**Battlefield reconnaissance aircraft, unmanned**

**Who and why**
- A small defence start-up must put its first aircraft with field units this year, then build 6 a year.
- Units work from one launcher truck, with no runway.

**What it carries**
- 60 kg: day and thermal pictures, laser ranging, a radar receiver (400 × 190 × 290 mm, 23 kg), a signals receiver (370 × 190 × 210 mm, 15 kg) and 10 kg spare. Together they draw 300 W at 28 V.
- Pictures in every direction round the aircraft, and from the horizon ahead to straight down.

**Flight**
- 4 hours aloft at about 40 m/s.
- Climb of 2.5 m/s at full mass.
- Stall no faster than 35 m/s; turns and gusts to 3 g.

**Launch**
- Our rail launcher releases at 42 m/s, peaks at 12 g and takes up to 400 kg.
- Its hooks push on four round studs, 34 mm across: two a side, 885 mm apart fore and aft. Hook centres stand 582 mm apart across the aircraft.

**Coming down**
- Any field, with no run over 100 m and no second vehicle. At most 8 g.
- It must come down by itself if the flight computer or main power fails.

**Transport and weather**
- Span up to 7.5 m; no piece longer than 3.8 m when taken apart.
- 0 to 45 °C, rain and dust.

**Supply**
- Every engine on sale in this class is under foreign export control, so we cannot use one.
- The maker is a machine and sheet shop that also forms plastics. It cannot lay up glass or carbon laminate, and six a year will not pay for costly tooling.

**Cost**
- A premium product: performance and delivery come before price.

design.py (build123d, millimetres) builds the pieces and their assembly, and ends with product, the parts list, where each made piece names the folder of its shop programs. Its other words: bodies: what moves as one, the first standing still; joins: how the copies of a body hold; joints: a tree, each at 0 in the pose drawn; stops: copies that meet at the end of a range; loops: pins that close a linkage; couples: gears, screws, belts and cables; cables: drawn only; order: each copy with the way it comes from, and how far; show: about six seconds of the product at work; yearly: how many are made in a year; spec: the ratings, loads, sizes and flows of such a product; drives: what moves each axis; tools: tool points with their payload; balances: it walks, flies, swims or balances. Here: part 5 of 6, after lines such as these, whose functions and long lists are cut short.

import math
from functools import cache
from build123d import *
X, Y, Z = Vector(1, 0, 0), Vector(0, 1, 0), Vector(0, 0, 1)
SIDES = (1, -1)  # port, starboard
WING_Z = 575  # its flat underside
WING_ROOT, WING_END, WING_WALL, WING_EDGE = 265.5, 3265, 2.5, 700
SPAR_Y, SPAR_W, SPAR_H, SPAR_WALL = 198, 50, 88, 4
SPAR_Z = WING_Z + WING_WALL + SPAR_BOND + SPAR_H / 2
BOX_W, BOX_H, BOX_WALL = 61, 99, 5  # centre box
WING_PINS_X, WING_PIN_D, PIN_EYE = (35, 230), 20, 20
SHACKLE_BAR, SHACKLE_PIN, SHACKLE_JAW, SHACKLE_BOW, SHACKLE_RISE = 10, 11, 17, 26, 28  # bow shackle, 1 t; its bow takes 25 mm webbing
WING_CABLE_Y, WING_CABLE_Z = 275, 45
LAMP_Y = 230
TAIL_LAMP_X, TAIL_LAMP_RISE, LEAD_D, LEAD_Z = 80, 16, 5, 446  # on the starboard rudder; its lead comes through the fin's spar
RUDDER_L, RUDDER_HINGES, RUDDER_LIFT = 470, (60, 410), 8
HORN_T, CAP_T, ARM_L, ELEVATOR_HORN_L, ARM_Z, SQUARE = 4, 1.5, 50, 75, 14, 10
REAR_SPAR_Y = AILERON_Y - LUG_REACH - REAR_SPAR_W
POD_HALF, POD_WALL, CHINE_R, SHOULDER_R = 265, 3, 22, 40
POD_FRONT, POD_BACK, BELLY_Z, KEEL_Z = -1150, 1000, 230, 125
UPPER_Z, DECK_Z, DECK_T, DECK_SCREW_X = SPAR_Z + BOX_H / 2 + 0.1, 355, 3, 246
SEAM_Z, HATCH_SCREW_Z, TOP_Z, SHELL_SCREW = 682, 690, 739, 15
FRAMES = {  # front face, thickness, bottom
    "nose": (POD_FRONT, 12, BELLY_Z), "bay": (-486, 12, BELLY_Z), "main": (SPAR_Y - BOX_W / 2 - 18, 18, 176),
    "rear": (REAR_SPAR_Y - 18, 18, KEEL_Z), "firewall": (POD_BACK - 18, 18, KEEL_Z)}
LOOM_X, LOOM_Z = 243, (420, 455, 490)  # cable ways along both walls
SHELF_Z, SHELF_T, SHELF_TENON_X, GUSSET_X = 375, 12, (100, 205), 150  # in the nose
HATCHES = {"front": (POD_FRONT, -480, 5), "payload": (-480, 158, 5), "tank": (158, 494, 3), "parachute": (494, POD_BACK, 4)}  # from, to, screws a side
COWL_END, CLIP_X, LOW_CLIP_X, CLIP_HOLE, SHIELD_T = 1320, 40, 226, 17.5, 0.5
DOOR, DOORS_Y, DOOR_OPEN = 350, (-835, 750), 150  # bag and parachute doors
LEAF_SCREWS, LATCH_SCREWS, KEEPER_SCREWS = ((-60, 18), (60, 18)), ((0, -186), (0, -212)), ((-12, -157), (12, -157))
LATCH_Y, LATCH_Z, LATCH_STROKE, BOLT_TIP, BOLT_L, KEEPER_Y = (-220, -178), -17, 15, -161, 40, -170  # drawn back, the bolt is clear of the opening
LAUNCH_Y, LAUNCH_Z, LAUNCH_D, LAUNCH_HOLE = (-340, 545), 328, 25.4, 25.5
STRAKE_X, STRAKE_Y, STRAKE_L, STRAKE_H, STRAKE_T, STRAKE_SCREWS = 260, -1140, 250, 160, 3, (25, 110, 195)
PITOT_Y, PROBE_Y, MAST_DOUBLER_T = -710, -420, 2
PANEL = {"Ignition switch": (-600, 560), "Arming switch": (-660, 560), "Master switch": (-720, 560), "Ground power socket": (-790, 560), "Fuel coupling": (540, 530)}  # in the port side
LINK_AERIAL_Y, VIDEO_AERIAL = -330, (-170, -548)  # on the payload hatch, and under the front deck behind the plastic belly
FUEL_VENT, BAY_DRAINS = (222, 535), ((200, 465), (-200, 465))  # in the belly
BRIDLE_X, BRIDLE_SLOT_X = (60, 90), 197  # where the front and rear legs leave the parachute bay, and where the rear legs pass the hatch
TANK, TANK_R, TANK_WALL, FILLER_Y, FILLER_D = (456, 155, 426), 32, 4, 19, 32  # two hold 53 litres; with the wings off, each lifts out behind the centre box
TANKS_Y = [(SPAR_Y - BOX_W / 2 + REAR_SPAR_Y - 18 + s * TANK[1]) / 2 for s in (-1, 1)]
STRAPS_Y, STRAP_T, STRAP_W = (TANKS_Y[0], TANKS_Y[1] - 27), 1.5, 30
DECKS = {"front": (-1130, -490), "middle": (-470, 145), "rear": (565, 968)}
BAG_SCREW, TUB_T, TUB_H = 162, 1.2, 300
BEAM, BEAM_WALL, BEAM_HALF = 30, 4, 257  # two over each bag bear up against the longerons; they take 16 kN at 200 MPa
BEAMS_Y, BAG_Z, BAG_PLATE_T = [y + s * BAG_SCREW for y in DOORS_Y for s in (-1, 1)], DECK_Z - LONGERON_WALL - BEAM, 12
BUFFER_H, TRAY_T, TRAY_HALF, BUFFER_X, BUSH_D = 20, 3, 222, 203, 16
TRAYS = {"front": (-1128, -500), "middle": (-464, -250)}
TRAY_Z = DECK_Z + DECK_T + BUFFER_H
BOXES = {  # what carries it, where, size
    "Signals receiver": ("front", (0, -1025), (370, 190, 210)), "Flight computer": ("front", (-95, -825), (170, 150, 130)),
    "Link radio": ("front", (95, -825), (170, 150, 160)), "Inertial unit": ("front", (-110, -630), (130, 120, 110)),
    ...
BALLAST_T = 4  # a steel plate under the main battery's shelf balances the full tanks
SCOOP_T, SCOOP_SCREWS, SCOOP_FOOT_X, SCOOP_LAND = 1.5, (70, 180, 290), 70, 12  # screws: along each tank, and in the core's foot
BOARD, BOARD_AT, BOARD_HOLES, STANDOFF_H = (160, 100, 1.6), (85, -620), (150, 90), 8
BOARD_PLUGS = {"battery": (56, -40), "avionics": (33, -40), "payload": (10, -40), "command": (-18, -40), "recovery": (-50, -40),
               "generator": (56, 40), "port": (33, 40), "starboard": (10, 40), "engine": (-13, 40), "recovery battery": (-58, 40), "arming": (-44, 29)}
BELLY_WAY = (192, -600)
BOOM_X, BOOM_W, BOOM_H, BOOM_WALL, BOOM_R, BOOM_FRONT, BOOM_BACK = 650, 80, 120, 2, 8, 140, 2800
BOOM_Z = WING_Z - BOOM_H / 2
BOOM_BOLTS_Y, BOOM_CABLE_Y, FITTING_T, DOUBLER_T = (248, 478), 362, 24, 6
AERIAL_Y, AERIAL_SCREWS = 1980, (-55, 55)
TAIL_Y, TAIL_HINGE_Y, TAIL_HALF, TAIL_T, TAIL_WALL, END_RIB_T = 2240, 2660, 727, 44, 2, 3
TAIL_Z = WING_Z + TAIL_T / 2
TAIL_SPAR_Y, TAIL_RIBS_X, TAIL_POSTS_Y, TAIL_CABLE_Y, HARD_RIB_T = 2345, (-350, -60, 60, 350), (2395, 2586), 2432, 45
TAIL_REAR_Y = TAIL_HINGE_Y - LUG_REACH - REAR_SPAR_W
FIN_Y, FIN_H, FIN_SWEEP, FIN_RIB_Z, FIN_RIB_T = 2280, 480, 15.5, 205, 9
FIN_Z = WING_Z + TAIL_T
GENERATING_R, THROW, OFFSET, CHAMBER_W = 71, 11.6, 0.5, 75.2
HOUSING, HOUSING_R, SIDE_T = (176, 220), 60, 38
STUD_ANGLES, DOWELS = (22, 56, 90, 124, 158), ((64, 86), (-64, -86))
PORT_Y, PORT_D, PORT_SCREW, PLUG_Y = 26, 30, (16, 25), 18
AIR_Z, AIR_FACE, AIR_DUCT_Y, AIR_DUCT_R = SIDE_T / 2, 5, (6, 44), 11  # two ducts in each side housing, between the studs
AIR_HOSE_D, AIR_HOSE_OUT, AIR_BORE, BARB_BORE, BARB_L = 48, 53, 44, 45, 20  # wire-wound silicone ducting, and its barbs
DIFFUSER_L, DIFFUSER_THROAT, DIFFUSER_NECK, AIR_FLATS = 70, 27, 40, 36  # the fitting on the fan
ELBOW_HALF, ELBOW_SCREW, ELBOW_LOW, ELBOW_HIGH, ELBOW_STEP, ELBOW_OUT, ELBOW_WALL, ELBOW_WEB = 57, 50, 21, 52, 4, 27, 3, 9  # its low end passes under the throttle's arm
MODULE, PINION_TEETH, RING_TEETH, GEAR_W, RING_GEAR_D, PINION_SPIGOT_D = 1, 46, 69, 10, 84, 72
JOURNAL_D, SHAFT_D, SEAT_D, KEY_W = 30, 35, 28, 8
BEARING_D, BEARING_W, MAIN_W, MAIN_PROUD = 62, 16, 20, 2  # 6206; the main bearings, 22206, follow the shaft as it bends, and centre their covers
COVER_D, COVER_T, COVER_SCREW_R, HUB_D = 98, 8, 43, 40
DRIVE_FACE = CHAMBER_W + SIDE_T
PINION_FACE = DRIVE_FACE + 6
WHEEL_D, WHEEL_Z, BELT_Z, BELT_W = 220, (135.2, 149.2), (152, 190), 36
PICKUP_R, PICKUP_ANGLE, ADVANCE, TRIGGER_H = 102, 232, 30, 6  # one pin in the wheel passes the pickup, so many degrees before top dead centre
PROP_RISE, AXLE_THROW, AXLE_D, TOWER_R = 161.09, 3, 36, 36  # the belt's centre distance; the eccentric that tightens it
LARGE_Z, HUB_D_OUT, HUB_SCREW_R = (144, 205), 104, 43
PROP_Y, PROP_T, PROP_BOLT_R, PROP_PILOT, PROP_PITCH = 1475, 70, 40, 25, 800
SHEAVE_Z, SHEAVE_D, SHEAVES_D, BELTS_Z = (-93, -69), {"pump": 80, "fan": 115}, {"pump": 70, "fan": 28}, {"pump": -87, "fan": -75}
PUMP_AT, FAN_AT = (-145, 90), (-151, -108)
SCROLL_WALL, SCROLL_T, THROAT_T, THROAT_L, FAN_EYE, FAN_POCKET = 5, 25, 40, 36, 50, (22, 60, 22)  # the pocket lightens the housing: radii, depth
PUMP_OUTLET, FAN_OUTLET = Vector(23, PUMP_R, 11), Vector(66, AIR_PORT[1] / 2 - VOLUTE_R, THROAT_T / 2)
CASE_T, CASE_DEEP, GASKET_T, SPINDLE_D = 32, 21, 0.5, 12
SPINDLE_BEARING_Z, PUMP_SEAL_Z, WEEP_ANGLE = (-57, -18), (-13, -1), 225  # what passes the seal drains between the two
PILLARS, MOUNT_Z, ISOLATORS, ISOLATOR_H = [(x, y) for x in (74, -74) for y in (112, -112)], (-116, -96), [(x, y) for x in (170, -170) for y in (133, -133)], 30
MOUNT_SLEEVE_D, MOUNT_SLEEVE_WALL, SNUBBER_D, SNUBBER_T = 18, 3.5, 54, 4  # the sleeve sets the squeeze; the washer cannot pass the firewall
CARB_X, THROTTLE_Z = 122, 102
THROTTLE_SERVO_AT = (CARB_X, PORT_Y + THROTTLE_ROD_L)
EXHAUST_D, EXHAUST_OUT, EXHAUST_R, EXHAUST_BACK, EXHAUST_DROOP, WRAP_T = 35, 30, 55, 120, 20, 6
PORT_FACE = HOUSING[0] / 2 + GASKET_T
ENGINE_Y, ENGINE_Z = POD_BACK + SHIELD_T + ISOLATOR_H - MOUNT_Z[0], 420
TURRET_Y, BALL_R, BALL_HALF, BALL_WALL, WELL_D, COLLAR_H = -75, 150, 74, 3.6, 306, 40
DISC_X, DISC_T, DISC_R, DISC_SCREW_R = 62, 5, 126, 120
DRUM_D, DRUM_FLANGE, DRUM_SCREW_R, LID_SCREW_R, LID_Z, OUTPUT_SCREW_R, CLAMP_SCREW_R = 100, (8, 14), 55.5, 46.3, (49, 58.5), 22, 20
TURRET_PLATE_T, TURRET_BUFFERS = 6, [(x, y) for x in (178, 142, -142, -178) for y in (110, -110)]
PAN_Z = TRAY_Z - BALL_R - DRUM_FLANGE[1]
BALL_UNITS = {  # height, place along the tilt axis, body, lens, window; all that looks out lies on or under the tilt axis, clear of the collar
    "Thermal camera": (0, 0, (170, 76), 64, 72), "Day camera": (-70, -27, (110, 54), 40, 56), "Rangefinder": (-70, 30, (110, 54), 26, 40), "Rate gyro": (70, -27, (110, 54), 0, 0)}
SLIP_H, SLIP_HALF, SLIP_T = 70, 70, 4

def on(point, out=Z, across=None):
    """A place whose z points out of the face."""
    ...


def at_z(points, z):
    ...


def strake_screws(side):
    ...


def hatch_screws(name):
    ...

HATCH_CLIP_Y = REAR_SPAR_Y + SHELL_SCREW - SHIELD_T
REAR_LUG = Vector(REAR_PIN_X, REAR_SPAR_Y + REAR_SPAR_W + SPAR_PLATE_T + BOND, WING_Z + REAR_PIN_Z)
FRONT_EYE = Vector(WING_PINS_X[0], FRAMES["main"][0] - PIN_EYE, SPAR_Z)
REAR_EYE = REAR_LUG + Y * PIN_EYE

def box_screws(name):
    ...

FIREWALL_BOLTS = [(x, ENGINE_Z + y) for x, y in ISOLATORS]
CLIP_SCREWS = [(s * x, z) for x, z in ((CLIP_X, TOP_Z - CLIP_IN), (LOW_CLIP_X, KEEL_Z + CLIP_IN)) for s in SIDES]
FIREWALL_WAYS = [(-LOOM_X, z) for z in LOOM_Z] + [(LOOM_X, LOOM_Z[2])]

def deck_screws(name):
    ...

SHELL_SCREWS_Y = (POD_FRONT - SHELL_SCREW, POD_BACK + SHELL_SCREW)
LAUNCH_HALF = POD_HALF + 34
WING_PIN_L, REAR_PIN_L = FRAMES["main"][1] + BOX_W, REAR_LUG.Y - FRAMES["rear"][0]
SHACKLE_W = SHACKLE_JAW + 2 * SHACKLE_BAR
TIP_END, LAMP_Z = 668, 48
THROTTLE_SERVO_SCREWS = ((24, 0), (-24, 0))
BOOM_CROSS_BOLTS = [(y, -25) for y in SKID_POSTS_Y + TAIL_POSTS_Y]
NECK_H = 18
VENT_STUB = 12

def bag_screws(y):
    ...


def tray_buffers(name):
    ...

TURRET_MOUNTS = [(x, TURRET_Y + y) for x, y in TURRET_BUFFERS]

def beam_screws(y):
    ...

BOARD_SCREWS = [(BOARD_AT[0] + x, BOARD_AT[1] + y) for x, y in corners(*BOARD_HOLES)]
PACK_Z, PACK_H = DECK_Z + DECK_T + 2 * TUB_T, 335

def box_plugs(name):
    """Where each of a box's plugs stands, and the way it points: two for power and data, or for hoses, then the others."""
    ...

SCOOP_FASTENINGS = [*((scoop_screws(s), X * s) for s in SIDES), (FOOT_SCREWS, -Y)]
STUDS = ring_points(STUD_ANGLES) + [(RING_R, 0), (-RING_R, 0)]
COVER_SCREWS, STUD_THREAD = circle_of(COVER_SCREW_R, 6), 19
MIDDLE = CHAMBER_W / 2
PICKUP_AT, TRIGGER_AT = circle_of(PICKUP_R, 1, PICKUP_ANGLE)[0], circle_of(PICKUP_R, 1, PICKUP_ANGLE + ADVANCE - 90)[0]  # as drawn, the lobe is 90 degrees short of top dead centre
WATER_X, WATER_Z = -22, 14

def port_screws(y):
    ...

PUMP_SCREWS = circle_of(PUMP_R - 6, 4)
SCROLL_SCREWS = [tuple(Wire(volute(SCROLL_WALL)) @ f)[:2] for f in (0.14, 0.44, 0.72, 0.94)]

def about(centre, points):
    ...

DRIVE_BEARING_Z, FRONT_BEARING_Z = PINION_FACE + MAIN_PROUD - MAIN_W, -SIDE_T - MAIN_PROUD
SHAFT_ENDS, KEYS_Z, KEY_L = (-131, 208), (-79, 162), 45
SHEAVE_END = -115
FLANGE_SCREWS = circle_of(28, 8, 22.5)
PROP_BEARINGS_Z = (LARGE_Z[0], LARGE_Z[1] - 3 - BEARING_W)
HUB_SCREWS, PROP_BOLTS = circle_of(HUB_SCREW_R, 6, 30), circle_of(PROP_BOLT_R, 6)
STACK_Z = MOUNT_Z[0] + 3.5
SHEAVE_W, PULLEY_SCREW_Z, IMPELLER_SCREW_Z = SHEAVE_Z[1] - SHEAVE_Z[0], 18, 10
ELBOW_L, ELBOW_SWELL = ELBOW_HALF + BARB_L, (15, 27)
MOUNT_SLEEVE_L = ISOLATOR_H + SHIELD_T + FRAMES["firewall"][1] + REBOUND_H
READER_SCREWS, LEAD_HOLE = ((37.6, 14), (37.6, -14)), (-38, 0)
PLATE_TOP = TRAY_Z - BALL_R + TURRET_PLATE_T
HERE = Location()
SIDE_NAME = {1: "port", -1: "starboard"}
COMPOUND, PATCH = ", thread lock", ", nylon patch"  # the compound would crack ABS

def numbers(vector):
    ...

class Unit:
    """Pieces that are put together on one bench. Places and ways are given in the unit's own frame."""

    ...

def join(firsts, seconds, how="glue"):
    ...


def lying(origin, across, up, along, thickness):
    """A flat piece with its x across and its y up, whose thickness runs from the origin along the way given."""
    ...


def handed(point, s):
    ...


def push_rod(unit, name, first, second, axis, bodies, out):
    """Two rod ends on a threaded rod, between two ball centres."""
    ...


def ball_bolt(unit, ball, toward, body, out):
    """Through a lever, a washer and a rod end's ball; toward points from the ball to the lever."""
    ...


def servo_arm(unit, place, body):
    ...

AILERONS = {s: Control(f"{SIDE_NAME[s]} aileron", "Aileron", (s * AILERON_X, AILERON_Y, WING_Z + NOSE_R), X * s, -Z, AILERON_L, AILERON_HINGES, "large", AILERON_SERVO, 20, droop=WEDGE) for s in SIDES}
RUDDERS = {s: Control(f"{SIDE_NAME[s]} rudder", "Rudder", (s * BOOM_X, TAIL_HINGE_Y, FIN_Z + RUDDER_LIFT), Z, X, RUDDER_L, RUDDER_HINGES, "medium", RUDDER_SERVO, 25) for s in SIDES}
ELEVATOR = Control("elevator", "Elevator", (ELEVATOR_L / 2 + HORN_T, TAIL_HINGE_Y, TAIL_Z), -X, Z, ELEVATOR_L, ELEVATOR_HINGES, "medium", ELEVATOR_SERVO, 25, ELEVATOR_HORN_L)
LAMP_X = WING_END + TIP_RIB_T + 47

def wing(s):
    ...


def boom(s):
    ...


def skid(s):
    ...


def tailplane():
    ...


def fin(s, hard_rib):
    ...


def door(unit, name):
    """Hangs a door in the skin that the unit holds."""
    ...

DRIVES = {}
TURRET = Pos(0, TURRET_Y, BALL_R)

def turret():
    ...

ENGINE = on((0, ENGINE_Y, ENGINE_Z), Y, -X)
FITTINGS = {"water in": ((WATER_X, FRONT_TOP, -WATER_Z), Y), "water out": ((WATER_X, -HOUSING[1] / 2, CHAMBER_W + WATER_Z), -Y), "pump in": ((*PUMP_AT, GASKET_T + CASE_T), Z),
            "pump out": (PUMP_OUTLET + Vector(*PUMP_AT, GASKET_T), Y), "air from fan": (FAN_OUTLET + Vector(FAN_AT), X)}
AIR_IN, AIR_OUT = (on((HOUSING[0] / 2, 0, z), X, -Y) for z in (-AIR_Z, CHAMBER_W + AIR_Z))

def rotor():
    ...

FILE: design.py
def engine():
    """It is started on the launcher, by a ground starter put to the propeller's hub."""
    unit, shaft_body = Unit("engine", ENGINE), "engine shaft"

    def shaft_end(face, out, screw):
        """Cover, seal and the sleeve that it runs on."""
        cover = unit.put("Seal cover", on((0, 0, face), out, X), out, 130)
        unit.fasten(screw, at_z(COVER_SCREWS, face + out.Z * COVER_T), out)
        unit.put("Shaft seal", on((0, 0, face + out.Z * MAIN_PROUD), out), out, 130, press=cover)
        unit.put("Seal sleeve", on((0, 0, face + out.Z * MAIN_PROUD), out), out, 130, shaft_body)

    def water_seals(z):
        for name in ("Inner water seal", "Outer water seal"):
            unit.put(name, Pos(0, 0, z), -Z, 240)

    def nut_on(point, out, clamp, thickness, body):
        unit.put(clamp, on(point, out), out, 30, body)
        unit.fasten("Thin nut M20x1.5", [Vector(point) + out * thickness], out, body, lock=COMPOUND)

    drive = unit.put("Drive housing", Pos(0, 0, CHAMBER_W), Z)
    pinion = unit.put("Fixed pinion", HERE, Z)
    shaft = unit.put("Eccentric shaft", HERE, -Z, 220, shaft_body)
    unit.bearing("Main bearing", Pos(0, 0, DRIVE_BEARING_Z), Z, shaft_body, shaft, None, pinion)
    shaft_end(PINION_FACE, Z, "Screw M6x25")
    unit.put("Dowel 8x20", [Pos(x, y, CHAMBER_W - 10) for x, y in DOWELS], -Z, press=drive)
    water_seals(CHAMBER_W - 0.4)
    unit.take(rotor(), -Z, 220)
    housing = unit.put("Trochoid housing", HERE, -Z, 220)
    unit.put("Dowel 8x20", [Pos(x, y, -10) for x, y in DOWELS], -Z, press=housing)
    water_seals(-1.6)
    front = unit.put("Front housing", HERE, -Z, 140)
    unit.put("Stud M6x150", [on((x, y, -SIDE_T - 7), -Z) for x, y in STUDS], -Z, 160)
    unit.fasten("Dome nut M6", at_z(STUDS, -SIDE_T), -Z, washer="Bonded seal M6")  # the studs pass through the water
    unit.bearing("Main bearing", Pos(0, 0, FRONT_BEARING_Z), -Z, shaft_body, shaft, None, front)
    shaft_end(-SIDE_T, -Z, "Screw M6x20")
    unit.put("Key", [on((0, SEAT_D / 2 - 4, z), Y, X) for z in KEYS_Z], Y, 20, shaft_body)
    unit.put("Counterweight", HERE, -Z, 90, shaft_body)
    sheave = unit.put("Accessory pulley", HERE, -Z, 80, shaft_body)
    unit.put("Mount pillar", [Pos(x, y, MOUNT_Z[1]) for x, y in PILLARS], -Z)
    unit.fasten("Screw M8x50", at_z(PILLARS, 0), Z, further=150)
    for name, centre, place, screw, screws in (("pump", PUMP_AT, Pos(0, 0, SHEAVE_Z[0]), "Screw M5x40", at_z(about(PUMP_AT, PUMP_SCREWS), GASKET_T + CASE_T)),
                                               ("fan", FAN_AT, on((0, 0, SHEAVE_Z[1]), -Z, X), "Screw M5x35", at_z(about(FAN_AT, SCROLL_SCREWS), SCROLL_T))):
        at, gasket = Pos(*centre), GASKET_T * (name == "pump")
        kind = "Spindle" if gasket else "Fan spindle"
        spindle = unit.pair((kind, name, {}), (f"{kind} bearing", None, {"press": front}), at, -Z)[0]
        if gasket:
            unit.put("Pump seal", at * Pos(0, 0, PUMP_SEAL_Z[0]), Z, 40, press=front)
        unit.put(f"{name.title()} impeller", at * Pos(0, 0, 2), Z, 30, name, press=spindle)
        unit.fasten("Set screw M4x4", [(at * Pos(-SPINDLE_D / 2 - 4, 0, 2 + IMPELLER_SCREW_Z)).position], -X, name)
        if gasket:
            unit.put("Pump gasket", at, Z, 30)
        unit.put("Water pump body" if gasket else "Fan scroll", at * Pos(0, 0, gasket), Z, 30)
        unit.fasten(screw, screws, Z)
        pulley = unit.put(f"{name.title()} pulley", at * place, -Z, 40, name, press=spindle)
        unit.fasten("Set screw M4x6", [(at * place * Pos(-SPINDLE_D / 2 - 6, 0, PULLEY_SCREW_Z)).position], -X, name)
        belt = unit.put(f"{name.title()} belt", on((0, 0, BELTS_Z[name]), Z, Vector(centre)), "wound")
        unit.joint(name, (*centre, 0), Z)
        COUPLES.append({"follows": name, "drive": shaft_body, "between": [pulley, sheave], "belt": belt})
    for name, (point, out) in FITTINGS.items():
        unit.put("Air fitting" if "air" in name else "Hose fitting", on(point, out, X if out != X else Y), out, 15)
    for place in (AIR_IN, AIR_OUT):
        unit.put("Air elbow", place, X, 15)
        for screw, x, z in (("Screw M5x30", -ELBOW_SCREW, ELBOW_LOW), ("Screw M5x60", ELBOW_SCREW, ELBOW_HIGH)):
            unit.fasten(screw, [(place * Pos(x, 0, z)).position], X)
    side = HOUSING[0] / 2
    unit.put("Spark plug", [on((-side, s * PLUG_Y, MIDDLE), -X, Z) for s in SIDES], -X, 30)
    unit.put("Port gasket", [on((side, s * PORT_Y, MIDDLE), X, Y) for s in SIDES], X, 20)
    exhaust = Unit("exhaust", ENGINE * on((PORT_FACE, -PORT_Y, MIDDLE), X, Y))
    pipe = exhaust.put("Exhaust pipe", Rot(0, 0, EXHAUST_DROOP), Z, weld=exhaust.put("Exhaust flange", HERE, Z))
    unit.take(exhaust, X, 40)
    lever = lambda centre: on((*centre, THROTTLE_Z), -Z, Y)
    unit.step([unit.copy("Carburettor", on((PORT_FACE, PORT_Y, MIDDLE), X, Y)), unit.copy("Throttle spindle", lever((CARB_X, PORT_Y)), "throttle")], X, 40)
    for s, further in zip(SIDES, (110, 5)):
        unit.fasten("Screw M6x16", [Vector(p) + X * (GASKET_T + 6) for p in port_screws(s * PORT_Y)], X, further=further)
    unit.put("Exhaust wrap", on((PORT_FACE, -PORT_Y, MIDDLE), X, Y) * Rot(0, 0, EXHAUST_DROOP), "wound", tie=pipe)
    DRIVES["throttle"] = unit.step([unit.copy("Small servo case", on((*THROTTLE_SERVO_AT, THROTTLE_Z), -Z, X)), unit.copy("Small servo output", lever(THROTTLE_SERVO_AT), "throttle servo")], Y, 60)
    unit.fasten("Screw M5x45", [(THROTTLE_SERVO_AT[0] + x, THROTTLE_SERVO_AT[1], -SIDE_T) for x, _ in THROTTLE_SERVO_SCREWS], -Z)
    balls = {}
    for body, centre, words in (("throttle", (CARB_X, PORT_Y), {"range": [-37.5, 37.5]}), ("throttle servo", THROTTLE_SERVO_AT, {})):
        servo_arm(unit, lever(centre), body)
        unit.joint(body, (*centre, THROTTLE_Z), Z, **words)
        balls[body] = Vector(centre[0] + ARM_L, centre[1], THROTTLE_Z + 5)
    push_rod(unit, "throttle rod", balls["throttle servo"], balls["throttle"], Z, ("throttle servo", "throttle"), Z)
    for body, ball in balls.items():
        ball_bolt(unit, ball, -Z, body, X)
    unit.put("Crank pickup", Pos(*PICKUP_AT, DRIVE_FACE), Z, 20)
    wheel = Unit("balance wheel", ENGINE, shaft_body)
    wheel.put("Dowel 8x20", Pos(*TRIGGER_AT, WHEEL_Z[0] - TRIGGER_H), -Z, 20, press=wheel.put("Balance wheel", HERE, Z))
    unit.take(wheel, Z, 90)
    small = unit.put("Engine pulley", HERE, Z, 70, shaft_body)
    axle, tower = unit.put("Eccentric axle", Pos(AXLE_THROW, PROP_RISE), Z, 70), Pos(0, PROP_RISE)
    nut_on((AXLE_THROW, PROP_RISE, CHAMBER_W), -Z, "Clamp washer", 3, None)
    first = unit.bearing("Propeller bearing", tower * Pos(0, 0, PROP_BEARINGS_Z[0]), Z, None, axle, "propeller", [])
    unit.put("Bearing spacer", tower * Pos(0, 0, PROP_BEARINGS_Z[0] + BEARING_W), Z, 70)
    large = unit.put("Propeller pulley", tower, Z, 80, "propeller", press=first[1])
    unit.bearing("Propeller bearing", tower * Pos(0, 0, PROP_BEARINGS_Z[1]), Z, None, axle, "propeller", large)
    nut_on((0, PROP_RISE, PROP_BEARINGS_Z[1] + BEARING_W), Z, "Clamp washer", 3, None)
    belt = unit.put("Toothed belt", Pos(0, 0, sum(BELT_Z) / 2), Z, 80)
    nut_on((0, 0, BELT_Z[1]), Z, "Pulley flange", 5, shaft_body)
    unit.fasten("Button screw M4x12", at_z(FLANGE_SCREWS, BELT_Z[1] + 5), Z, shaft_body)
    unit.put("Propeller hub", tower, Z, 30, "propeller")
    unit.fasten("Screw M8x25", [(x, PROP_RISE + y, LARGE_Z[1] + 10) for x, y in HUB_SCREWS], Z, "propeller")
    plate_copy = unit.put("Mount plate", HERE, -Z)
    unit.fasten("Screw M8x35", at_z(PILLARS, MOUNT_Z[0]), -Z, washer="Large washer M8")
    unit.pair(("Generator stator", None, {"glue": plate_copy}), ("Generator rotor", shaft_body, {"glue": sheave}), Pos(0, 0, STACK_Z), -Z)
    nut_on((0, 0, SHEAVE_END), -Z, "Clamp washer", 3, shaft_body)
    unit.joint(shaft_body, (0, 0, MIDDLE), Z)
    unit.joint("rotor", (0, THROW, MIDDLE), Z, shaft_body)
    unit.joint("propeller", (0, PROP_RISE, LARGE_Z[1]), Z)
    COUPLES.append({"follows": "propeller", "drive": shaft_body, "between": [large, small], "belt": belt})
    COUPLES.append({"follows": "rotor", "drive": shaft_body, "ratio": -PINION_TEETH / RING_TEETH, "between": ["Ring gear-1", pinion]})
    DRIVES[shaft_body] = [housing, "Rotor-1"]
    return unit


COUPLES = []
CARRIERS = {"front": (Pos(0, 0, TRAY_Z + TRAY_T), TRAY_T, "Screw M5x12"), "middle": (Pos(0, 0, TRAY_Z + TRAY_T), TRAY_T, "Screw M5x12"),  # face, thickness, screw
            "shelf": (Pos(0, 0, SHELF_Z), SHELF_T, "Screw M5x20"), "nose": (on((0, POD_FRONT, 0), -Y, X), FRAMES["nose"][1], "Screw M5x20"),
            "firewall": (on((0, POD_BACK + SHIELD_T, 0), Y, -X), FRAMES["firewall"][1] + SHIELD_T, "Screw M5x30")}


def box_place(name):
    return CARRIERS[BOXES[name][0]][0] * Pos(*BOXES[name][1])


def boxes(unit, carrier):
    face, thickness, screw = CARRIERS[carrier]
    out = Plane(face).z_dir
    for name in BOXES:
        if BOXES[name][0] == carrier:
            unit.put(name, box_place(name), out, 30)
            ballast = BALLAST_T * (name == "Main battery")
            if ballast:
                unit.put("Ballast plate", box_place(name) * Pos(0, 0, -thickness - ballast), -out)
            unit.fasten("Screw M5x25" if ballast else screw, [(face * Pos(x, y, -thickness - ballast)).position for x, y in box_screws(name)], -out,
                        washer="Large washer M5" * (thickness > TRAY_T and not ballast))


def nose_shelf(frame):
    unit = Unit("nose shelf")
    shelf = unit.put("Nose shelf", Pos(0, 0, SHELF_Z - SHELF_T), Z, glue=frame)
    unit.put("Shelf gusset", [lying((s * GUSSET_X, 0, 0), Y, Z, X * s, SHELF_T) for s in SIDES], -Z, glue=[shelf, frame])
    boxes(unit, "shelf")
    return unit


def loaded_tray(name):
    unit, top = Unit(f"{name} tray"), TRAY_Z + TRAY_T
    sheet = unit.put(f"{name.title()} tray", Pos(0, 0, TRAY_Z), Z)
    boxes(unit, name)
    if name == "front":
        unit.put("Cable bush", [Pos(x, y, TRAY_Z - 2.5) for x, y in (BELLY_WAY, VIDEO_AERIAL)], Z, 20, glue=sheet)
        unit.put("Board standoff", [Pos(x, y, top) for x, y in BOARD_SCREWS], Z, 20)
        unit.put("Power board", Pos(*BOARD_AT, top + STANDOFF_H), Z)
        unit.fasten("Screw M3x6", at_z(BOARD_SCREWS, top + STANDOFF_H + BOARD[2]), Z)
    return unit


def loaded_deck(name):
    unit, top = Unit(f"{name} deck"), DECK_Z + DECK_T
    sheet = unit.put(f"{name.title()} deck", Pos(0, 0, DECK_Z), Z)
    if name == "front":
        unit.put("Cable bush", Pos(*BELLY_WAY, DECK_Z - 2.5), Z, 20, glue=sheet)
        unit.put("Microwave aerial", on((*VIDEO_AERIAL, DECK_Z), -Z), -Z)
        unit.fasten("Thin nut M12x1", [(*VIDEO_AERIAL, top)], Z)
    if name == "rear":
        for k in range(2):
            unit.put("Parachute tub half", Pos(0, DOORS_Y[1], top + k * TUB_T) * Rot(0, 0, 90 * k), Z, TUB_H + 20)
        unit.fasten("Screw M5x8", at_z(bag_screws(DOORS_Y[1]), top + 2 * TUB_T), Z)
    else:
        buffers = tray_buffers(name) + TURRET_MOUNTS * (name == "middle")
        unit.put("Rubber buffer", [Pos(x, y, top) for x, y in buffers], Z, 30)
        unit.fasten("Lock nut M8", at_z(buffers, DECK_Z), -Z)
    return unit


def belly():
    unit = Unit("belly")
    skin = unit.put("Belly", HERE, Z)
    door(unit, "front bag")
    door(unit, "rear bag")
    unit.put("Turret collar", Pos(0, TURRET_Y, BELLY_Z), -Z, glue=skin)
    unit.put("Cable bush", Pos(*FUEL_VENT, KEEL_Z - 2.5), Z, 20, glue=skin)
    for s in SIDES:
        unit.put(f"{SIDE_NAME[s].title()} strake", Pos(s * STRAKE_X, STRAKE_Y, BELLY_Z), -Z)
        unit.fasten("Button screw M5x16", at_z(strake_screws(s), BELLY_Z - STRAKE_T), -Z, lock="")
        unit.fasten("Lock nut M5", at_z(strake_screws(s), BELLY_Z + POD_WALL), Z, washer="Washer M5")
    return unit, skin


MASTS = {"front": [("Pitot mast", PITOT_Y)], "payload": [("Satellite aerial", TURRET_Y), ("Microwave aerial", LINK_AERIAL_Y)]}


def top_hatch(name):
    unit = Unit(f"{name} hatch")
    skin = unit.put(f"{name.title()} hatch", HERE, Z)
    if name == "parachute":
        door(unit, name)
    for piece, y in MASTS.get(name, ()):
        under = TOP_Z - POD_WALL - MAST_DOUBLER_T
        unit.put("Mast doubler", Pos(0, y, under), -Z, glue=skin)
        unit.put(piece, Pos(0, y, TOP_Z), Z)
        unit.fasten("Thin nut M12x1", [(0, y, under)], -Z)
    if name == "payload":
        unit.put("Temperature probe", Pos(0, PROBE_Y, TOP_Z), Z)
        unit.fasten("Lock nut M8", [(0, PROBE_Y, TOP_Z - POD_WALL)], -Z)
    return unit


TANK_Z = DECK_Z + STRAP_T
CAPS = [Vector(0, y + FILLER_Y, TANK_Z + TANK[2] / 2 + NECK_H) for y in TANKS_Y]


def shackle(unit, eye, eye_pin, across):
    """The bridle's loop goes on its bow; its pin is wired."""
    unit.put("Shackle bow", on(eye, Z, across), Z, 30)
    unit.then(across * 20, Z * 150)
    unit.put("Shackle pin", on(eye + across * (SHACKLE_W / 2), across, Y), across, SHACKLE_W + 7, linked=eye_pin)
    unit.then(Z * 150)

def aircraft():
    unit, both = Unit("aircraft"), [(s, SIDE_NAME[s].title(), X * s) for s in SIDES]
    lower = [unit.put("Port lower longeron", HERE, X)]
    frames = {name: unit.put(name.title() + " frame" * (name != "firewall"), on((0, front + thickness, 0), -Y, X), -X, glue=lower) for name, (front, thickness, _) in FRAMES.items()}
    lower.append(unit.put("Starboard lower longeron", HERE, -X, glue=list(frames.values())))
    unit.put("Firewall shield", on((0, POD_BACK + SHIELD_T, 0), -Y, X), Y, glue=frames["firewall"])
    unit.put("Cable bush", [on((x, POD_BACK + 3, z), -Y) for x, z in FIREWALL_WAYS], Y, 20, glue=frames["firewall"])
    for name, face, screws in (("firewall", POD_BACK + SHIELD_T, CLIP_SCREWS), ("rear", REAR_SPAR_Y, CLIP_SCREWS[:2])):
        unit.put("Cover clip", [Pos(x, face, z) * Rot(0, 180 * (z > DECK_Z), 0) * Pos(0, 0, -CLIP_HOLE) for x, z in screws], Y)
        unit.fasten("Button screw M4x25", [(x, FRAMES[name][0], z) for x, z in screws], -Y, washer="Large washer M4")
    boxes(unit, "firewall")
    unit.put("Radiator scoop", box_place("Radiator"), -Z, 150)
    for (points, out), outward in zip(SCOOP_FASTENINGS, (-X, X, -Z)):
        unit.fasten("Button screw M5x10", [(box_place("Radiator") * Pos(p + out * SCOOP_T)).position for p in points], outward)
    boxes(unit, "nose")
    unit.take(nose_shelf(frames["nose"]), -Y, 170)
    mounts = [Vector(x, ENGINE_Y + MOUNT_Z[0], z) for x, z in FIREWALL_BOLTS]
    unit.put("Engine isolator", [on(p, -Y) for p in mounts], Y, 30)
    unit.put("Isolator sleeve", [on(p, -Y) for p in mounts], Y, 80)
    unit.take(engine(), Y, 200)
    unit.put("Rebound cushion", [on(p - Y * MOUNT_SLEEVE_L, Y) for p in mounts], -Y, 30)
    unit.put("Snubbing washer", [on(p - Y * MOUNT_SLEEVE_L, -Y) for p in mounts], -Y, 25)
    unit.fasten("Screw M10x90", [p - Y * (MOUNT_SLEEVE_L + SNUBBER_T) for p in mounts], -Y)
    unit.put("Tank strap", [Pos(0, y, TANK_Z) * Rot(0, 180, 0) for y in STRAPS_Y], Z, 620)
    unit.put("Tank pad", on((0, sum(FRAMES["main"][:2]), TANK_Z + 20), Y, X), Y, glue=frames["main"])
    unit.put("Tank pad", on((0, FRAMES["rear"][0], TANK_Z + 20), -Y, X), -Y, glue=frames["rear"])
    unit.fasten("Screw M4x8", [(s * DECK_SCREW_X, STRAPS_Y[0], TANK_Z) for s in SIDES], Z)
    tanks = [unit.put("Fuel tank", Pos(0, y, TANK_Z), Z, 620) for y in TANKS_Y]
    unit.put("Tank strap", Pos(0, STRAPS_Y[1], TANK_Z), Z, 400)
    unit.fasten("Screw M4x8", [(s * DECK_SCREW_X, STRAPS_Y[1], TANK_Z + STRAP_T) for s in SIDES], Z)
    for tank, cap in zip(tanks, CAPS):
        unit.put("Filler cap", Pos(cap), Z, 600, press=tank)  # it is expanded in the neck by its screw
    for name in DECKS:
        unit.take(loaded_deck(name), Z, 600)
        unit.fasten("Screw M4x8", [(s * DECK_SCREW_X, y, DECK_Z + DECK_T) for s in SIDES for y in deck_screws(name)], Z)
    for name, y in zip(("Front", "Rear"), DOORS_Y):
        unit.put("Bag beam", [Pos(0, y + s * BAG_SCREW, BAG_Z + BEAM / 2) for s in SIDES], -Z, 240)
        unit.fasten("Screw M5x12", at_z(beam_screws(y), DECK_Z + DECK_T), Z)
        unit.put(f"{name} landing bag", Pos(0, y, BAG_Z), -Z, 220)
        unit.fasten("Screw M5x20", at_z(bag_screws(y), BAG_Z - BAG_PLATE_T), -Z)
    for name in TRAYS:
        unit.take(loaded_tray(name), Z, 400)
        unit.fasten("Lock nut M8", at_z(tray_buffers(name), TRAY_Z + TRAY_T), Z)
    padded = Unit("centre box")
    box = padded.put("Centre box", Pos(0, SPAR_Y, SPAR_Z), Z, glue=frames["main"])
    padded.put("Tank pad", on((0, SPAR_Y + BOX_W / 2 - 22, SPAR_Z - BOX_H / 2), -Z, Y), -Z, glue=box)  # holds the front tank down
    unit.take(padded, Z, 200)
    upper = {s: unit.put(f"{hand} upper longeron", HERE, out, glue=[*frames.values(), box]) for s, hand, out in both}
    floor, skin = belly()
    unit.take(floor, -Z, 120)
    join(skin, [copy for name, copy in frames.items() if name != "main"])
    for (s, hand, out), longeron in zip(both, lower):
        side = Unit(f"{hand} side")
        wall = side.put(f"{hand} side skin", HERE, out, glue=[*frames.values(), longeron, upper[s], skin])
        side.put("Wing plug", on((s * (POD_HALF - POD_WALL), WING_CABLE_Y, WING_Z + WING_CABLE_Z), out), -out, glue=wall)  # its socket has a panel nut, and the wing's half pulls out
        for name, place in PANEL.items() if s > 0 else ():
            side.put(name, on((POD_HALF - POD_WALL, *place), X), -X)
            side.fasten("Thin nut M12x1", [(POD_HALF, *place)], X)
        unit.take(side, out, 80)
    unit.put("Launch bar", [on((0, y, LAUNCH_Z), X) for y in LAUNCH_Y], X, 2 * LAUNCH_HALF, glue=lower)
    for s, hand, out in both:
        unit.put("Launch spool", [on((s * POD_HALF, y, LAUNCH_Z), out) for y in LAUNCH_Y], out)
        unit.fasten("Screw M8x20", [(s * (LAUNCH_HALF + 6), y, LAUNCH_Z) for y in LAUNCH_Y], out)
        unit.take(wing(s), out, 300)
        pins = [Vector(s * x, FRAMES["main"][0], SPAR_Z) for x in WING_PINS_X]
        inner, _ = unit.put("Wing pin", [on(p, -Y, X) for p in pins], -Y, 110)
        unit.fasten("Lock nut M12", [p + Y * WING_PIN_L for p in pins], Y, washer="Large washer M12")
        unit.then(out * -15, Z * 150, steps=3)
        lug = unit.put("Parachute lug", on(handed(REAR_LUG, s), Y, X), Y, REAR_PIN_L + 25)
        unit.fasten("Lock nut M12", [handed(REAR_LUG, s) - Y * REAR_PIN_L], -Y, washer="Large washer M12")
        shackle(unit, handed(FRONT_EYE, s), inner, out)
        shackle(unit, handed(REAR_EYE, s), lug, -out)
        unit.take(boom(s), -Z, 100)
        unit.fasten("Screw M8x25", [(s * BOOM_X, y, WING_Z - BOOM_WALL - DOUBLER_T) for y in BOOM_BOLTS_Y], -Z)
        unit.take(skid(s), -Z, 140)
    tail, hard_ribs = tailplane()
    unit.take(tail, Z, 100)
    for s, _, out in both:
        unit.take(fin(s, hard_ribs[s]), Z, 200)
        unit.put("Crush tube", [on((s * BOOM_X - BOOM_W / 2, y, BOOM_Z + z), X) for y, z in BOOM_CROSS_BOLTS], out, BOOM_W + 10)
        unit.fasten("Screw M6x95", [(s * (BOOM_X + BOOM_W / 2), y, BOOM_Z + z) for y, z in BOOM_CROSS_BOLTS], out, washer="Washer M6", lock="")
        unit.fasten("Lock nut M6", [(s * (BOOM_X - BOOM_W / 2), y, BOOM_Z + z) for y, z in BOOM_CROSS_BOLTS], -out, washer="Washer M6")
    unit.take(turret(), Z, 760)
    unit.fasten("Lock nut M8", at_z(TURRET_MOUNTS, TRAY_Z + TURRET_PLATE_T), Z)
    unit.put("Parachute", Pos(0, DOORS_Y[1], PACK_Z), Z, 400)
    for name in HATCHES:
        unit.take(top_hatch(name), Z, 80)
        for s, _, out in both:
            unit.fasten("Button screw M4x8", [(s * POD_HALF, y, HATCH_SCREW_Z) for y in hatch_screws(name)], out)
    unit.fasten("Button screw M4x8", [(s * CLIP_X, HATCH_CLIP_Y, TOP_Z) for s in SIDES], Z)
    unit.put("Nose shell", HERE, -Y, 400)
    for s, hand, out in both:
        unit.put(f"{hand} cowl", HERE, out, 270)
        unit.fasten("Button screw M4x8", [(s * (POD_HALF - 0.2), y, z) for y in SHELL_SCREWS_Y for z in (LAUNCH_Z, HATCH_SCREW_Z)], out)
        for x, z, up in ((CLIP_X, TOP_Z - 0.2, Z), (LOW_CLIP_X, KEEL_Z + 0.2, -Z)):
            unit.fasten("Button screw M4x8", [(s * x, SHELL_SCREWS_Y[1], z)], up)
    hub = Vector(0, PROP_Y, ENGINE_Z + PROP_RISE)
    unit.put("Propeller", on(hub, Y, -X), Y, body="propeller")
    unit.put("Propeller plate", on(hub + Y * (PROP_T / 2), Y, -X), Y, body="propeller")
    unit.fasten("Screw M8x90", [hub + Vector(x, PROP_T / 2 + 6, z) for x, z in PROP_BOLTS], Y, "propeller")
    return unit


AIRCRAFT = aircraft()


# ---------------------------------------------------------------- cables and hoses
# Each hose has a worm clip at both ends, and the looms part at in-line plugs in the booms

COAX = "brown plastic"


def cable(d, *points, finish="black rubber", body="airframe"):
    """Straight runs with rounded corners. A name among the points is the body that carries those after it."""
    stations, through = [], []
    for p in points:
        if isinstance(p, str):
            body = p
        else:
            stations.append((body, Vector(p)))
    for k, (carrier, p) in enumerate(stations):
        for other, sense in ((k - 1, -1), (k + 1, 1)):
            if 0 <= other < len(stations):
                leg, end = stations[other][1] - p, other in (0, len(stations) - 1)
                reach = min(4 * d, leg.length * (0.9 if end else 0.48)) * (0 < k < len(stations) - 1)
                through.append([carrier, numbers(p + leg.normalized() * reach), numbers(leg.normalized() * sense)])
    return {"d": d, "finish": finish, "through": through}


def socket(name, k, lead=30):
    """The tip of a box's plug, and a point in line with it."""
    point, out = box_plugs(name)[k]
    return [(box_place(name) * Pos(point + out * reach)).position for reach in (14, 14 + lead)]


def to(name, k, lead=30):
    return socket(name, k, lead)[::-1]


def board(name, height):
    x, y = Vector(BOARD_AT).X + BOARD_PLUGS[name][0], Vector(BOARD_AT).Y + BOARD_PLUGS[name][1]
    return [(x, y, TRAY_Z + TRAY_T + STANDOFF_H + BOARD[2]), (x, y, height)]


def panel(name, lead=27, down=0):
    """The terminal behind a switch, socket or coupling, and a point in line with it."""
    y, z = PANEL[name]
    return [(POD_HALF - POD_WALL - 30 - reach, y, z - down) for reach in (0, lead)]


def wall(s, level, start, end, offset=0):
    return [(s * LOOM_X, y, LOOM_Z[level] + offset) for y in (start, end)]


def within(frame, *points):
    return [(frame * Pos(p)).position for p in points]


def fitting(name, lead, length=28):
    point, out = FITTINGS[name]
    return within(ENGINE, *(Vector(point) + out * reach for reach in (length, length + lead)))


def wing_cables(s):
    y, z, x, aileron, rudder = WING_CABLE_Y, WING_Z + WING_CABLE_Z, s * BOOM_X, AILERONS[s].plug, RUDDERS[s].plug
    plug = (s * (POD_HALF - POD_WALL + 42), y, z)

    def into_boom(k):
        a = BOOM_CABLE_Y + 4.6 * k
        return [plug, (s * 392, y, z), (s * 438, a, z), (x, a, z), (x, a, BOOM_Z + 6 * k), (x - 25, a + 35, BOOM_Z + 6 * k)]

    def into_tail(k):
        return [*into_boom(k), (x - 25, TAIL_CABLE_Y + 4 * k, BOOM_Z + 6 * k), (x, TAIL_CABLE_Y + 4 * k, BOOM_Z + 35)]

    cables = [
        cable(8, *board(SIDE_NAME[s], 520), (s * 190, -555, 520), *wall(s, 1, -525, 340), (s * LOOM_X, 340, z), (s * 185, 340, z), (s * 185, y, z), (s * (POD_HALF - POD_WALL - 14), y, z)),
        cable(4, (s * (POD_HALF - POD_WALL - 14), y, z + 6), (s * 175, y, z + 6), (s * 175, 350, z + 6), (s * LOOM_X, 350, z + 6), *wall(s, 1, 350, -525, -6), (s * 200, -560, 600),
              *to("Link radio", 3 + s, 45), finish=COAX),
        cable(5, plug, (s * 380, y, z), (s * 450, y + 8, z), (s * 2024, y + 8, z), aileron + X * s * 25, aileron),
        cable(3, plug, (s * (WING_END + 18), y, z), (s * (WING_END + 18), LAMP_Y, WING_Z + LAMP_Z), (s * (LAMP_X - 6), LAMP_Y, WING_Z + LAMP_Z)),
        cable(4, *into_boom(0), (x - 25, AERIAL_Y - 40, BOOM_Z), (x, AERIAL_Y, BOOM_Z), (x, AERIAL_Y, BOOM_Z - BOOM_H / 2 + 14), finish=COAX),
        cable(4.5, *into_tail(-1), (x, TAIL_CABLE_Y - 4, rudder.Z + 30), rudder + Z * 30, rudder)]
    if s > 0:
        cables.append(cable(4.5, *into_tail(1), (x, TAIL_CABLE_Y + 4, TAIL_Z), (ELEVATOR.plug.X - 30, TAIL_CABLE_Y + 4, TAIL_Z), ELEVATOR.plug - X * 30, ELEVATOR.plug))
    else:
        slot, lamp = RUDDERS[s].root + Z * (HORN_T + RUDDER_HINGES[1] + 8.3), RUDDERS[s].tip + Y * TAIL_LAMP_X
        cables.append(cable(2.5, rudder, rudder + Z * 22, (x, TAIL_CABLE_Y + 4, rudder.Z + 22), (x, TAIL_CABLE_Y + 4, FIN_Z + FIN_RIB_Z + 50), (x, TAIL_REAR_Y - 40, FIN_Z + LEAD_Z),
                            (x, TAIL_HINGE_Y - 27, FIN_Z + LEAD_Z), slot + X * 12 - Y * 22, RUDDERS[s].name, slot + X * 12 + Y * 5, slot + X * 4 + Y * 30, lamp - Z * 40, lamp - Z * 6))
    return cables


def pod_cables():
    (a, b), front, (x, y) = BELLY_WAY, DOORS_Y[0] + LATCH_SCREWS[0][1] - 15, (sum(LATCH_Y) / 2, DOORS_Y[1] - 15)
    down = lambda k: [*board("recovery", 450 + 5 * k), (a, b + 4 * k, 450 + 5 * k)]
    aft = lambda k: [*board("recovery", 470 + 5 * k), (205, -560, 470 + 5 * k), *wall(1, 0, -520, 520, 5 * k), (150, 520 + 5 * k, LOOM_Z[0] + 5 * k)]
    into_nose = lambda k, start: [*wall(-1, 1, start, -1195, 5 * k), (-228, -1260, 390), (-205, -1262, 315 + 7 * k), (-135, -1262, 315 + 7 * k)]
    return [
        cable(9, *socket("Main battery", 0, 34), (222, -1350, 470), *wall(1, 0, -1220, -780), (205, -725, 470), *panel("Master switch", down=5)[::-1], finish="red rubber"),
        cable(9, *panel("Master switch", 45, -5), (141, -700, 500), *board("battery", 470)[::-1], finish="red rubber"),
        cable(6, *panel("Ground power socket"), *panel("Master switch", down=-5)[::-1], finish="red rubber"),
        cable(9, *socket("Regulator", 1, 40), (-LOOM_X, 1095, 520), *wall(-1, 0, 1095, -420), (-190, -450, 500), (-150, -530, 500), *board("generator", 500)[::-1], finish="red rubber"),
        cable(6, *socket("Recovery battery", 1, 55), *board("recovery battery", 545)[::-1], finish="red rubber"),
        cable(5, *board("arming", 510), *panel("Arming switch")[::-1], finish="red rubber"),
        cable(6, *board("avionics", 590), *to("Link radio", 0, 35)), cable(6, *board("avionics", 575), (-52, -700, 575), *to("Flight computer", 0, 50)),
        cable(6, *board("command", 560), (-60, -480, 560), *to("Recovery controller", 0, 115)),
        cable(5, *socket("Flight computer", 1, 35), (-190, -700, 560), (-190, -480, 560), *to("Recovery controller", 1, 115)),
        cable(5, *socket("Flight computer", 1, 60), *to("Inertial unit", 1, 80)), cable(5, *socket("Flight computer", 0, 65), *to("Link radio", 1, 35)),
        cable(5, *socket("Flight computer", 0, 80), (-102, -480, 605), *to("Air data unit", 0, 160)),
        cable(6, *board("payload", 645), *to("Signals receiver", 0, 40)), cable(7, *board("payload", 560), *to("Turret drive", 0, 105)),
        cable(6, *board("payload", 630), (215, -760, 630), *wall(1, 2, -1050, -1195), (238, -1250, 570), *to("Radar receiver", 0, 24)),
        cable(6, *board("payload", 615), (205, -760, 615), *wall(1, 1, -1050, -1195), (228, -1270, 390), *to("Video transmitter", 0, 105)),
        cable(5, *socket("Signals receiver", 1, 40), (-215, -1025, 645), *wall(-1, 2, -1075, -1195), (-238, -1250, 570), *to("Radar receiver", 1, 24)),
        cable(6, *socket("Signals receiver", 1, 25), (-205, -990, 630), *wall(-1, 1, -1040, -1195), (-228, -1270, 390), *to("Video transmitter", 1, 105)),
        cable(4, *within(TURRET, *((0, 6, PLATE_TOP + SLIP_H + SLIP_T + z) for z in (40, 75))), (-LOOM_X, -200, 560), *into_nose(1, -400), *to("Video transmitter", 2, 18), finish=COAX),
        cable(4, (*VIDEO_AERIAL, DECK_Z + 16), (*VIDEO_AERIAL, 450), *into_nose(-1, -580), *to("Video transmitter", 3, 18), finish=COAX),
        cable(4, (0, LINK_AERIAL_Y, TOP_Z - 16), (0, LINK_AERIAL_Y, 650), (95, -520, 650), *to("Link radio", 3, 95), finish=COAX),
        cable(6, (0, PITOT_Y, TOP_Z - 16), (0, PITOT_Y, 665), *to("Air data unit", 1, 220), finish="clear"),
        cable(4, (0, TURRET_Y, TOP_Z - 16), (0, TURRET_Y, 640), *to("Inertial unit", 0, 135), finish=COAX),
        cable(3, (0, PROBE_Y, TOP_Z - 14), (0, PROBE_Y, 480), *to("Air data unit", 0, 35)),
        cable(4, *down(-1), (a, b - 4, 290), (a, -720, 290), (BAG_SCREW, -720, 290)), cable(4, *down(1), (a, b + 4, BELLY_Z - LATCH_Z), (a, front, BELLY_Z - LATCH_Z), (15, front, BELLY_Z - LATCH_Z)),
        cable(4, *aft(-1), (150, 515, KEEL_Z - LATCH_Z), (x, 515, KEEL_Z - LATCH_Z), (x, y, KEEL_Z - LATCH_Z)), cable(4, *aft(0), (120, 520, 250), (120, DOORS_Y[1] - BAG_SCREW, 250)),
        cable(4, *aft(1), (150, 535, 695), (-150, 535, 695), (-170, 565, 705), (x, 600, TOP_Z + LATCH_Z), (x, y, TOP_Z + LATCH_Z)),
        cable(4, *board("engine", 560), *panel("Ignition switch", 42)[::-1]),
        cable(4, *panel("Ignition switch"), (205, -570, 510), *wall(1, 2, -540, 1080), *to("Ignition unit", 1)),
        *(bridle_leg(handed(eye, s), s * slot, s * x) for s in SIDES for eye, slot, x in zip((FRONT_EYE, REAR_EYE), (FRONT_EYE.X, BRIDLE_SLOT_X), BRIDLE_X))]


def fuel_lines():
    """The tanks are in series: the engine empties the front one through the rear one, and they are filled the other way, until the vent runs."""
    front, rear = (cap + Z * 30 for cap in CAPS)
    vent, clear = Y * VENT_STUB, lambda d, *points: cable(d, *points, finish="clear")
    return [
        clear(8, rear, rear + Z * 30, (-110, 440, 640), (-110, 550, 640), (-130, 555, 540), (-205, 560, 500), (-215, 600, 455), *wall(-1, 1, 660, 1075),
              *within(ENGINE, (215, -100, -72), (170, -172, -72), (70, -172, -72)), *to("Fuel pump", 0, 25)),
        clear(8, *socket("Fuel pump", 1, 30), *within(ENGINE, (0, -148, -47), (150, -148, -52), (150, 80, -52), (138, 80, MIDDLE), (138, 45, MIDDLE))),
        clear(8, *panel("Fuel coupling", 120), (110, 545, 640), (110, 440, 640), rear + Z * 30, rear),
        clear(6, rear + vent, rear + vent + Z * 55, front + Z * 55, front),
        clear(6, front + vent, front + vent + Z * 28, (70, 320, 715), (70, 440, 670), (70, 555, 665), (130, 560, 560), (200, 520, 480), (FUEL_VENT[0], 520, 400), (FUEL_VENT[0], 520, 220),
              (*FUEL_VENT, 170), (*FUEL_VENT, KEEL_Z - 5)),
        cable(3, *panel("Ignition switch", 20), (212, -570, 505), *wall(1, 2, -540, 1075, -4.5), *within(ENGINE, (-238, -100, -72), (-200, -185, -72), (-60, -185, -72)), *to("Fuel pump", 2, 20))]


def bridle_leg(eye, slot, x):
    """Webbing 25 x 3, taped down on the hatches, so that the canopy tears it free; its sewn loop lies in the shackle's bow."""
    edge, top = DOORS_Y[1] - DOOR / 2 - 4, TOP_Z + 2
    return cable(3, eye + Z * (SHACKLE_RISE + SHACKLE_BOW / 2 + SHACKLE_BAR), (slot, eye.Y, 700), (slot, eye.Y, top), (x, edge, top), (x, edge, 712), (x, edge + 30, 712), (x, edge + 30, PACK_Z + PACK_H), finish="grey fabric")


def turret_cables():
    top, lid, spindle = PLATE_TOP + SLIP_H + SLIP_T, PAN_Z + LID_Z[1], PAN_Z - 36
    fixed = lambda d, k, lead, x, z: cable(d, *socket("Turret drive", k, lead), *within(TURRET, (x, 0, socket("Turret drive", k, lead)[1].Z - BALL_R), (x, 0, z)))
    arm = lambda s, y: [(0, y, top - 30), (0, y, spindle), (s * 50, y, spindle), (s * 82, y, 145), (s * 82, y, 105), (s * 102, y, 82)]
    turning = lambda d, *points: cable(d, *within(TURRET, *points), body="turret pan")
    return [
        fixed(7, 1, 90, 0, top + 40), fixed(5, 1, 60, LEAD_HOLE[0], PAN_Z + 45), fixed(4, 0, 45, 40, lid + 10),
        turning(3, *arm(1, -2.5), (112, -38, 58), (134, -38, 26), (134, -38, 0), (DISC_X + 45, -38, 0)), turning(3, *arm(1, 2.5), (112, 40, 62), (125.5, 40, 42), (125.5, 40, 17.5)),
        cable(4, *within(TURRET, *arm(-1, 0), (-122, 0, 40), (-122, 0, 0), (-100, 0, 0)), "turret tilt", *within(TURRET, (DISC_T - DISC_X, 0, 0)), body="turret pan"),
        *(cable(3, *within(TURRET, (x, 85, z / 3), (x, 100, z / 3), (x, 100, z), (x, 55, z)), body="turret tilt") for z, x, *_ in BALL_UNITS.values() if z)]


def engine_cables():
    at = lambda *points: within(ENGINE, *points)
    supply = lambda offset: [*board("engine", 535 + offset), (-190, -580, 535 + offset), *wall(-1, 2, -525, 1075, offset)]
    hose = lambda *points: cable(18, *points, finish="blue rubber")
    elbow = lambda place, y, bow=0: within(ENGINE * place, (ELBOW_L, 0, ELBOW_OUT), (-y, 0, ELBOW_OUT + bow))
    return [
        cable(6, *at((0, 36, STACK_Z - 5.5), (0, 36, -138), (95, 160, -135), (95, 160, -75)), *to("Regulator", 0)),
        cable(4, *supply(5), *at((215, 111, 20), (168.5, 111, 20))), cable(4, *supply(0), *at((200, 190, -25)), *to("Oil tank", 1)),
        cable(3, *at((PICKUP_AT[0] - 6, PICKUP_AT[1], 123), (-105, PICKUP_AT[1], 123), (-105, 170, 123)), *to("Ignition unit", 1, 45)),
        cable(7, *socket("Ignition unit", 0), *at((-212, 125, -10), (-212, PLUG_Y, MIDDLE), (-138, PLUG_Y, MIDDLE)), finish="yellow rubber"),
        cable(7, *socket("Ignition unit", 0, 45), *at((-222, 125, 0), (-215, 20, 62), (-185, -PLUG_Y, MIDDLE), (-138, -PLUG_Y, MIDDLE)), finish="yellow rubber"),
        cable(4, *socket("Oil tank", 0), *at((70, 160, 20), (80, 98, 22), (105, 75, MIDDLE), (105, 45, MIDDLE)), finish="clear"),  # to the seals
        cable(4, *socket("Oil tank", 0, 45), *at((190, 170, -15), (190, 60, -AIR_Z), (180, -ELBOW_L - 5, -AIR_Z), (HOUSING[0] / 2 + ELBOW_OUT + AIR_HOSE_OUT / 2 - 1, -ELBOW_L - 5, -AIR_Z)), finish="clear"),  # to the bearings and gears
        hose(*fitting("pump out", 60), *fitting("water in", 60)[::-1]), hose(*fitting("water out", 45), *at((140, -184, 89), (195, -160, 50)), *to("Radiator", 0, 40)),
        hose(*socket("Radiator", 1, 30), *at((-215, -115, -54), (-215, 0, -54), (-160, 0, -40), (-160, 0, 120)), *fitting("pump in", 65)[::-1]),
        cable(8, *socket("Header tank", 0, 40), *at((-60, 228, -WATER_Z)), finish="blue rubber"),  # bleeds the highest hose
        cable(8, *socket("Header tank", 1, 30), *at((-120, 245, 20), (-145, 200, 85), (-145, 99, 85)), finish="blue rubber"),  # fills at the pump's inlet
        cable(AIR_HOSE_OUT, *fitting("air from fan", 20, DIFFUSER_L), *elbow(AIR_IN, FAN_OUTLET.Y + FAN_AT[1], 10)[::-1]),
        cable(AIR_HOSE_OUT, *elbow(AIR_OUT, -125), *at((HOUSING[0] / 2 + ELBOW_OUT, -120, 195)))]  # spent air, overboard


CABLES = [*pod_cables(), *fuel_lines(), *wing_cables(1), *wing_cables(-1), *turret_cables(), *engine_cables()]


# ---------------------------------------------------------------- the product

GREY, DARK = "#b9b7b4 paint", "#3a2622 paint"
MADE = {  # material, finish: pieces
    ("ABS", GREY): ["Port side skin", "Starboard side skin", "Belly", "Nose shell", "Port cowl", "Starboard cowl", "Front hatch", "Payload hatch", "Tank hatch",
                    "Upper wing skin", "Port lower wing skin", "Starboard lower wing skin", "Port wing tip", "Starboard wing tip", "Wing servo hatch", "Tail servo hatch", "Skid shell",
                    "Upper tailplane skin", "Lower tailplane skin", "Port fin skin", "Starboard fin skin", "End cap", "Fin cap", "Tip rib"],
    ("ABS", "white plastic"): ["Leading edge strip"],
    ("ASA", GREY): ["Boom nose", "Boom tail"],
    ("ASA", DARK): ["Turret ball", "Turret cheek", "Turret collar"],
    ("HDPE", "white plastic"): ["Fuel tank"],
    ("plywood", "plywood"): ["Nose frame", "Bay frame", "Main frame", "Rear frame", "Firewall", "Nose shelf", "Shelf gusset", "Nose rib", "Root rib", "Wing rib", "Tailplane rib", "Fin root rib", "Fin rib", "Skid rib"],
    ("plywood", GREY): ["Skid sole"],
    ("spruce", "spruce"): ["Port rear spar", "Starboard rear spar", "Trailing edge filler", "Inner stringer", "Outer stringer", "Tailplane rear spar", "Fin spar"],
    ("spruce", GREY): ["Trailing edge"],
    ("beech", "#2a2220 paint"): ["Propeller"],
    ("beech", "beech"): ["Tailplane hard rib"],
    ("PVC", GREY): ["Aileron", "Elevator", "Rudder", "Tailplane stub"],
    ("aluminium 6061-T6", GREY): ["Door", "Boom", "Horn", "Elevator horn", "Tailplane end rib"],
    ("aluminium 7075-T6", GREY): ["Propeller guard"],
    ("aluminium 6061-T6", DARK): ["Drive yoke arm", "Idler yoke arm"],
    ("aluminium 6061-T6", "aluminium"): [
        "Port upper longeron", "Starboard upper longeron", "Port lower longeron", "Starboard lower longeron", "Cover clip", "Mast doubler", "Rear spar plate", "Boom fitting", "Boom doubler", "Crush tube",
        "Bag beam", "Root plug", "Hinge lug", "Hinge backing plate", "Hatch rail", "Skid post", "Fin post", "Tailplane spar", "Latch keeper", "Aileron hinge rod",
        "Elevator hinge rod", "Rudder hinge rod", "Front deck", "Middle deck", "Rear deck", "Turret plate", "Gimbal spindle", "Gimbal drum", "Gimbal lid", "Bearing clamp", "Yoke bridge",
        "Trunnion", "Drive disc", "Idler disc", "Seal cover", "Pulley flange", "Water pump body", "Fan scroll", "Pump impeller",
        "Air fitting", "Air elbow", "Pump pulley", "Fan pulley", "Mount plate", "Mount pillar", "Propeller plate"],
    ("aluminium 6061-T6", "hard anodised aluminium"): ["Front housing", "Drive housing"],
    ("aluminium 6061-T6", "nickel"): ["Trochoid housing"],  # nickel with silicon carbide
    ("aluminium 7075-T6", "aluminium"): ["Main spar", "Centre box", "Servo arm", "Launch bar", "Propeller pulley", "Propeller hub", "Accessory pulley", "Fan impeller"],
    ("aluminium 5052-H32", "aluminium"): ["Front tray", "Middle tray", "Tank strap", "Parachute tub half", "Slip ring bracket"],
    ("aluminium 5052-H32", GREY): ["Port strake", "Starboard strake", "Parachute hatch", "Radiator scoop"],
    ("stainless steel 304", "stainless steel"): ["Firewall shield", "Isolator sleeve", "Snubbing washer", "Launch spool", "Exhaust pipe", "Exhaust flange"],
    ("alloy steel 42CrMo4", "blackened steel"): ["Wing pin", "Parachute lug", "Eccentric axle", "Eccentric shaft", "Fixed pinion", "Ring gear", "Seal sleeve"],
    ("steel C45", "blackened steel"): ["Balance wheel", "Counterweight", "Engine pulley", "Clamp washer", "Bearing spacer", "Trim weight", "Ballast plate"],
    ("cast iron", "cast iron"): ["Rotor", "Apex seal", "Corner seal"],
    ("spring steel", "steel"): ["Apex spring", "Side seal", "Side seal spring"],
    ("copper", "copper"): ["Port gasket"],
    ("rubber NBR", "black rubber"): ["Tank pad"],
    ("rubber EPDM", "black rubber"): ["Pump gasket"],
    ("FR4", "green"): ["Power board"],
}
